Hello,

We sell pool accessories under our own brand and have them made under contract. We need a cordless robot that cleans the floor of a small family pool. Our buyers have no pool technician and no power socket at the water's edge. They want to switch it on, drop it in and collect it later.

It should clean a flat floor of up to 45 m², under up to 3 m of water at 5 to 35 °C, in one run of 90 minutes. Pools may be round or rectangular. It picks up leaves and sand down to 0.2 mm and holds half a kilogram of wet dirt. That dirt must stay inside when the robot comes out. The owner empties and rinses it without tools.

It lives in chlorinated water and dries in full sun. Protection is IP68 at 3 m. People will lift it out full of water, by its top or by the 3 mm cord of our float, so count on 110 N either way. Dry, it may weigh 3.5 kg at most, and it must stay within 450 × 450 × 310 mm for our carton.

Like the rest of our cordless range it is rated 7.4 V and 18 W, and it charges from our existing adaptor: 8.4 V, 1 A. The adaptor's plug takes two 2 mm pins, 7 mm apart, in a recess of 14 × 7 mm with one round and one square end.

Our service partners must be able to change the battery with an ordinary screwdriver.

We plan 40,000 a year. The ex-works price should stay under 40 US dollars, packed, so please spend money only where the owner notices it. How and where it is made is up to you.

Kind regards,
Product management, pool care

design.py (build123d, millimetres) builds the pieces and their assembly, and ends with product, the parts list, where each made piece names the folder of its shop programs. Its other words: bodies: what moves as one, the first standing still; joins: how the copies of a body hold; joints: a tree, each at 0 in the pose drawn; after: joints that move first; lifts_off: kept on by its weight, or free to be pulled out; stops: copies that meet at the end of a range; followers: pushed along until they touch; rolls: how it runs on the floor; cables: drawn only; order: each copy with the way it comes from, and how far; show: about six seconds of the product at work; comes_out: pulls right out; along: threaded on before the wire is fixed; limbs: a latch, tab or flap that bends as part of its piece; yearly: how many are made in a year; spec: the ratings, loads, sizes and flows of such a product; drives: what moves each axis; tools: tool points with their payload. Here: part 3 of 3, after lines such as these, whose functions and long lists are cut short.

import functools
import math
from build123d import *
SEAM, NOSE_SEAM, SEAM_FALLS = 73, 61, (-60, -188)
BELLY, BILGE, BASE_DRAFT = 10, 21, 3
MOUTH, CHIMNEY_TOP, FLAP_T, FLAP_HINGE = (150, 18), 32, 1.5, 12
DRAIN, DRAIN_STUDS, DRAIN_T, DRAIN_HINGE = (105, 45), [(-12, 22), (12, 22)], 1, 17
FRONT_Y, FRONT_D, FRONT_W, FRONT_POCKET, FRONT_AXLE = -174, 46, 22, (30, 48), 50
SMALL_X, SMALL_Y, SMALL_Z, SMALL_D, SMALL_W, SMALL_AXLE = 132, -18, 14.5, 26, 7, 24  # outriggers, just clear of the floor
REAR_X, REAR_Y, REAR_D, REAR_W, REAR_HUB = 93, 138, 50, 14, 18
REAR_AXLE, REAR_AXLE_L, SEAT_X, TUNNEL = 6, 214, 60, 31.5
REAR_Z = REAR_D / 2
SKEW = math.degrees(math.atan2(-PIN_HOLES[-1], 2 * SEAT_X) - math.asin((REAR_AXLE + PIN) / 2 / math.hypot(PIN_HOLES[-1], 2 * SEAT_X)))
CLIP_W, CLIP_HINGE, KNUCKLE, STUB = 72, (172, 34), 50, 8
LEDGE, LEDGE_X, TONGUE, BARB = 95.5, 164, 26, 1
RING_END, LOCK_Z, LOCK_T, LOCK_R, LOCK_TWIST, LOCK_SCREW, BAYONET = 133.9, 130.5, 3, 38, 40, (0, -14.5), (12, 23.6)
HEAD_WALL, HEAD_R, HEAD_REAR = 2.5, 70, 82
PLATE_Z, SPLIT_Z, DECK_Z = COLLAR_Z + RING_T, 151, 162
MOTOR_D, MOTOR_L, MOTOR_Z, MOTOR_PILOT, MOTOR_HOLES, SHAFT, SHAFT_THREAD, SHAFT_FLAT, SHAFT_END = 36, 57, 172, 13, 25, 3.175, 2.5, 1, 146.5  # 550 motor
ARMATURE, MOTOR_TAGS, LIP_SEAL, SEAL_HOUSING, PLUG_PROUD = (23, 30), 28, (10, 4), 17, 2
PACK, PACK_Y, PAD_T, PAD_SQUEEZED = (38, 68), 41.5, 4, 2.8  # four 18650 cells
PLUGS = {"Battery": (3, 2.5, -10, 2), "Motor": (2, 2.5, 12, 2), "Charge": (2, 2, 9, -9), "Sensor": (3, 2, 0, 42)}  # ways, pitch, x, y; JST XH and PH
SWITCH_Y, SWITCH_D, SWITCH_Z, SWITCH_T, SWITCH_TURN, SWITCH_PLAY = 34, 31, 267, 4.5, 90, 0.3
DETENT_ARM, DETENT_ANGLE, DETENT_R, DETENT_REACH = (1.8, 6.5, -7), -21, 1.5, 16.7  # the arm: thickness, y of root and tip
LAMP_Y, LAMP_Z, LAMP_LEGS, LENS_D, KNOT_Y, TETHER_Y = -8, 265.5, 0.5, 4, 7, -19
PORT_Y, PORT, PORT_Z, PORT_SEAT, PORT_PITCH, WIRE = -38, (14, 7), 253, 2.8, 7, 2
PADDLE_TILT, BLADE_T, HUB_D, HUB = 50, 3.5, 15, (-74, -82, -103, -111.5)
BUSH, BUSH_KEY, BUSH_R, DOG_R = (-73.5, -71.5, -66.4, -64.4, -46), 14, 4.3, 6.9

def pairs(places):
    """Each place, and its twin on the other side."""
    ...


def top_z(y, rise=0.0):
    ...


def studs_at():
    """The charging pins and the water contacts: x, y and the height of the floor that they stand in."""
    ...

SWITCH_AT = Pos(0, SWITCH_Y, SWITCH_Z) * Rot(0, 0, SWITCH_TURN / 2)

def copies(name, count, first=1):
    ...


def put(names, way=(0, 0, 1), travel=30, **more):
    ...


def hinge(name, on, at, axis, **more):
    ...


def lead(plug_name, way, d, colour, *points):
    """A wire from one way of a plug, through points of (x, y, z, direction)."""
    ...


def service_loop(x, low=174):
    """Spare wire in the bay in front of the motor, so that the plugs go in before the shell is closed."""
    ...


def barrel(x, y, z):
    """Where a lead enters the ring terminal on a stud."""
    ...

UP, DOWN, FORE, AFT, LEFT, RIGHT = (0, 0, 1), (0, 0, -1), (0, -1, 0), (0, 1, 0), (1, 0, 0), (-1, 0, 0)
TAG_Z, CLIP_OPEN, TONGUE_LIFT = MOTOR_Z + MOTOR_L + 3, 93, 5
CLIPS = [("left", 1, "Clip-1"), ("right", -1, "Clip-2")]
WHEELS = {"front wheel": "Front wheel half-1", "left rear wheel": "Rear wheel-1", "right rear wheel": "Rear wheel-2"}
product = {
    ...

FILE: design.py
    "joints": [
        hinge("front wheel", "base", (0, FRONT_Y, FRONT_D / 2), LEFT),
        hinge("left small wheel", "base", (SMALL_X, SMALL_Y, SMALL_Z), LEFT), hinge("right small wheel", "base", (-SMALL_X, SMALL_Y, SMALL_Z), LEFT),
        hinge("steering", "base", (-SEAT_X, REAR_Y, REAR_Z), DOWN, range=[0, round(SKEW, 1)], holds_by="load"),
        hinge("left rear wheel", "steering", (REAR_X, REAR_Y, REAR_Z), LEFT), hinge("right rear wheel", "steering", (-REAR_X, REAR_Y, REAR_Z), LEFT),
        *[hinge(f"{side} clip", "base", (s * CLIP_HINGE[0], 0, CLIP_HINGE[1]), (0, s, 0), range=[0, CLIP_OPEN], holds_by=[f"{side} tongue", "Cover-1"])
          for side, s, copy in CLIPS],
        {"name": "cover", "type": "slide", "on": "base", "moves": "cover", "at": [0, 0, SEAM], "axis": list(UP), "range": [0, 40], "lifts_off": True, "comes_out": True,
         "after": {"left clip": CLIP_OPEN, "right clip": CLIP_OPEN}},
        # With the paddle laid back, the head turns only as far as the next stop, half a turn on.
        hinge("head", "cover", (0, 0, PLATE_Z), UP, after={"paddle": PADDLE_TILT}, holds_by="load"),
        hinge("impeller", "head", (0, 0, MOTOR_Z), DOWN),
        # In water the paddle floats upright, and the drag of travel lays it back. The dogs end its swing, so the pin carries no torque.
        hinge("paddle", "head", (BUSH[1], 0, SPLIT_Z), LEFT, range=[0, PADDLE_TILT], holds_by="load"),
        hinge("switch", "head", (0, SWITCH_Y, SWITCH_Z), DOWN, range=[0, SWITCH_TURN], holds_by=["detent", "Head shell-1"]),
    ],
    "stops": [
        {"joint": "steering", "at": 0, "between": ["Rear axle-1", "Base-1"]}, {"joint": "steering", "at": round(SKEW, 1), "between": ["Rear axle-1", "Locking pin-1"]},
        *[{"joint": f"{side} clip", "at": CLIP_OPEN, "between": [copy, "Base-1"]} for side, s, copy in CLIPS],
        *[{"joint": "paddle", "at": at, "between": ["Paddle-1", "Collar-1"]} for at in (0, PADDLE_TILT)],
        *[{"joint": "switch", "at": at, "between": ["Switch wheel-1", "Head shell-1"]} for at in (0, SWITCH_TURN)],
    ],
    "followers": [{"joint": f"{side} tongue", "between": [f"{side} tongue", "Cover-1"], "toward": -1} for side, s, copy in CLIPS] + [{"joint": "detent", "between": ["detent", "Head shell-1"], "toward": -1}],
    "limbs": [
        *[{"name": f"{side} tongue", "of": copy, "box": [[LEDGE_X - 6, -TONGUE, LEDGE - 2], [177.5, TONGUE, LEDGE + 5]], "at": [s * 177.5, 0, LEDGE + 1.4], "axis": [0, s, 0], "range": [0, TONGUE_LIFT]}
          for side, s, copy in CLIPS],
        {"name": "detent", "of": "Switch wheel-1", "box": [[11.3, DETENT_ARM[2] - 0.3, -1], [18, DETENT_ARM[1] - 1, SWITCH_T + 1]],
         "at": list((SWITCH_AT * Pos(13.3, DETENT_ARM[1] - 1, SWITCH_T / 2)).position), "axis": list(DOWN), "range": [0, 5]},
        {"name": "suction flap", "of": "Suction flap-1", "box": [[-80, -13, -1], [80, FLAP_HINGE, 3]], "at": [0, FLAP_HINGE, CHIMNEY_TOP + FLAP_T / 2], "axis": list(RIGHT), "range": [0, 50]},
        # Lifted out of the pool, the drain flaps bend further than the floor lets them here
        *[{"name": f"{side} drain flap", "of": f"Drain flap-{k}", "box": [[-20, -19, -1], [20, DRAIN_HINGE, 2]], "at": [x, y + DRAIN_HINGE, BELLY - DRAIN_T / 2], "axis": list(LEFT), "range": [0, 14]}
          for k, side, (x, y) in zip((1, 2), ("left", "right"), pairs([DRAIN]))],
    ],
    # The jet is the only propulsion: about 70 L/min at 0.5 m of head give 2.5 N. Its lean presses the paddle's cam on a stop with 0.05 N m,
    # and turns the head anticlockwise, seen from above, as soon as the robot halts and the paddle floats upright.
    "drives": [{"joint": "impeller", "by": ["Motor-1", "Motor rotor-1"], "rated": 0.04, "peak": 0.05, "speed": 18000, "brake": False}],
    "tools": [{"on": "Base-1", "at": [0, 0, BELLY], "payload_kg": 0.5}],
    "rolls": {"along": list(FORE), "wheels": [list(w) for w in WHEELS.items()]},

    # Rails: battery 7.4 V, 2.4 A running, limited to 3 A by soft start and shunt, fuse 4 A; logic 5 V, 10 mA, from a regulator that the reed switch or the charger feeds.
    # Charge: 8.4 V, 1 A from the adaptor, through two MOSFETs that the controller closes only from 0 to 45 C at the pack's thermistor, and for 10 hours at most; open, they keep the pins dead.
    # Motor: low-side MOSFET with freewheel diode, XH 2-way, two leads of 0.33 mm2. Battery and its thermistor: XH 3-way. Charging pins: PH 2-way.
    # Water contacts: a controller input, PH 3-way. Lamp: on the board. Stop: turned off, the magnet lets the reed switch open, and the MOSFET's gate falls to ground.
    # The leads are soldered to the motor's tags and crimped to the ring terminals; their ends are drawn plain
    "cables": [
        *[lead("Battery", k, 1.3, colour, *service_loop(x), (x, -23, 226, UP), (x, -15, 234.6, AFT), (x, 6, 234.6, AFT), (x, PACK_Y - PACK[0] / 2, 229.6, AFT))
          for k, (colour, x) in enumerate((("red", -12.3), ("white", -10), ("black", -7.5)))],
        lead("Motor", 1, 1.3, "red", *service_loop(13.5), (14, -23, 224, UP), (14, -15, TAG_Z, AFT), (MOTOR_TAGS / 2, -2, TAG_Z, AFT)),
        lead("Motor", 0, 1.3, "black", *service_loop(10.8)[:-2], (2, -33, 167, RIGHT), (-8, -27, 167, RIGHT), (-16, -22, 177, UP), (-16, -22, 224, UP), (-15, -14, TAG_Z, AFT), (-MOTOR_TAGS / 2, -2, TAG_Z, AFT)),
        *[lead("Charge", k, 1, colour, (x + 3.5, -14, 241.6, FORE), (x, PORT_Y + 10, 236.5, FORE), barrel(x, y, z)) for k, colour, (x, y, z) in zip((1, 0), ("red", "black"), studs_at()[:2])],
        *[lead("Sensor", k, 0.9, colour, (x * 0.6, 45.7, 237, (x / 13, 0.7, 0)), barrel(x, y, z)) for k, colour, (x, y, z) in zip((2, 0), ("blue", "yellow"), studs_at()[2:])],
    ],
    "order": [
        put("Base-1"), put("Suction flap-1", UP, 70), put([*copies("Trim weight", 2), *copies("Drain flap", 2)], DOWN), put(copies("Weight screw", 4), DOWN),
        *[step for k in (1, 2) for step in ({"group": f"screen {k}", "steps": [put(f"Drain mesh-{k}"), put(f"Drain screen-{k}")]}, put(f"@screen {k}", UP, 70))], put(copies("Screen screw", 4), UP, 70),
        {"group": "front wheel", "steps": [put("Front wheel half-1"), put("Front wheel half-2", RIGHT), put("Front axle-1", LEFT, 60)]}, put("@front wheel", DOWN, 50),
        *[step for k in (1, 2) for step in ({"group": f"small wheel {k}", "steps": [put(f"Small wheel-{k}"), put(f"Small axle-{k}", LEFT)]}, put(f"@small wheel {k}", DOWN))],
        put(copies("Axle screw", 6), DOWN, 45),
        {"group": "rear axle", "steps": [put("Rear axle-1"), put("Retainer-1", LEFT, 45), put("Rear wheel-1", LEFT, 45), put("Retainer-3", LEFT),
                                         put("Retainer-2", RIGHT, 45), put("Rear wheel-2", RIGHT, 45), put("Retainer-4", RIGHT)]}, put("@rear axle", DOWN, 50),
        put("Pivot pin-1", DOWN), put(copies("Axle keeper", 2), DOWN), put([*copies("Keeper screw", 4), "Locking pin-1"], DOWN, 40),
        {"group": "filter", "steps": [put("Filter mesh-1"), put("Filter frame-1"), put("Filter seal-1")]}, put("@filter"),
        {"group": "cover", "steps": [
            put("Cover-1"), put(["Front wing-1", "Rear wing-1", *copies("Head stop", 2), "Glide ring-1"]), put([*copies("Wing screw", 4), *copies("Stop screw", 2)], DOWN, 80),
            {"group": "head", "steps": [
                put("Head base-1"), put("Lip seal-1"),
                {"group": "motor", "steps": [put(["Motor-1", "Motor rotor-1"]), put("Motor plate-1", DOWN), put(copies("Lock washer", 2), DOWN), put(copies("Motor screw", 2), DOWN)]}, put("@motor", UP, 40),
                put(copies("Mount screw", 4), UP, 80), put(["Battery pad-1", "Housing seal-1"], UP, 80), put("Battery-1", UP, 80),
                {"group": "shell", "steps": [
                    put("Head shell-1"), put(copies("Stud ring", 4)), put([*copies("Water contact", 2), *copies("Charging pin", 2)]),
                    put([*copies("Ring terminal", 4), "Lens-1"], DOWN, 115), put(copies("Stud nut", 4), DOWN, 115),
                    {"group": "board", "steps": [put("Board-1"), put([f"{name} socket-1" for name in PLUGS], DOWN), put("Lamp-1")]}, put("@board", DOWN, 105),
                    put([*copies("Board screw", 2), *[f"{name} plug-1" for name in PLUGS]], DOWN, 105)]}, put("@shell", UP, 80),
                {"group": "impeller", "steps": [put("Impeller hub-1"), put("Impeller-1")]}, put(copies("Shell screw", 10), DOWN), put("@impeller", DOWN), put("Impeller nut-1", DOWN),
                {"group": "pivot", "steps": [put("Collar-1"), put("Side pin-1", LEFT, 60)]}, put("@pivot", DOWN), put("Paddle-1", RIGHT, 35),
                put("Bottom plate-1", DOWN), put(copies("Plate screw", 4), DOWN),
                {"group": "switch", "steps": [put("Switch wheel-1"), put("Magnet-1", DOWN)]}, put("@switch"),
                put("Port cap-1"), put("Top cap-1"), put(copies("Cap screw", 4))]}, put("@head", UP, 40),
            put("Locking plate-1", DOWN, 80, turn={"at": [0, 0, LOCK_Z], "axis": list(DOWN), "angle": LOCK_TWIST}), put("Lock screw-1", DOWN, 80)]}, put("@cover", UP, 50),
        *[put(copy, DOWN, 80, turn={"at": [s * CLIP_HINGE[0], 0, CLIP_HINGE[1]], "axis": [0, s, 0], "angle": 70}) for side, s, copy in CLIPS],
        put(copies("Axle screw", 4, 7), DOWN, 45), {"group": "brush", "steps": [put("Brush-1"), put("Brush blade-1", FORE)]}, put("@brush", DOWN, 40),
    ],
    "show": [
        {"move": {"switch": SWITCH_TURN}, "seconds": 0.5},
        {"light": True, "seconds": 0.2},
        {"move": {"roll": 260, "impeller": 2160, "suction flap": 40}, "seconds": 1.6, "steady": True},
        {"move": {"paddle": PADDLE_TILT, "impeller": 2880}, "seconds": 0.6, "steady": True},
        {"move": {"head": 180, "impeller": 4680}, "seconds": 1.5, "steady": True},
        {"move": {"paddle": 0, "steering": round(SKEW, 1), "impeller": 5400, "roll": 220}, "seconds": 0.6, "steady": True},
        {"move": {"roll": 0, "impeller": 7200}, "seconds": 1.5, "steady": True},
    ],
    "spec": {
        "grams": 3000,
        "volts": 7.4, "watts": 18, "ip": 68, "run_hours": 1.5,
        "flows": [{"of": "water", "bar": 0.05, "in": [0, 0, BELLY + 3], "out": [10, HEAD_REAR - 4, SPLIT_Z], "open": {"suction flap": 45}, "bore": 10}],
        # The head bears 3 m of water; the pressure is from outside: simplified. Lifted full of water, by its head or by a cord through the top cap, the robot weighs 110 N.
        "loads": [{"in": "Head shell-1", "bar": 0.3}, {"on": "Head shell-1", "newtons": 110, "way": list(UP)}, {"on": "Top cap-1", "newtons": 110, "way": list(UP), "at": [0, KNOT_Y, round(top_z(KNOT_Y), 1)]}],
    },
}
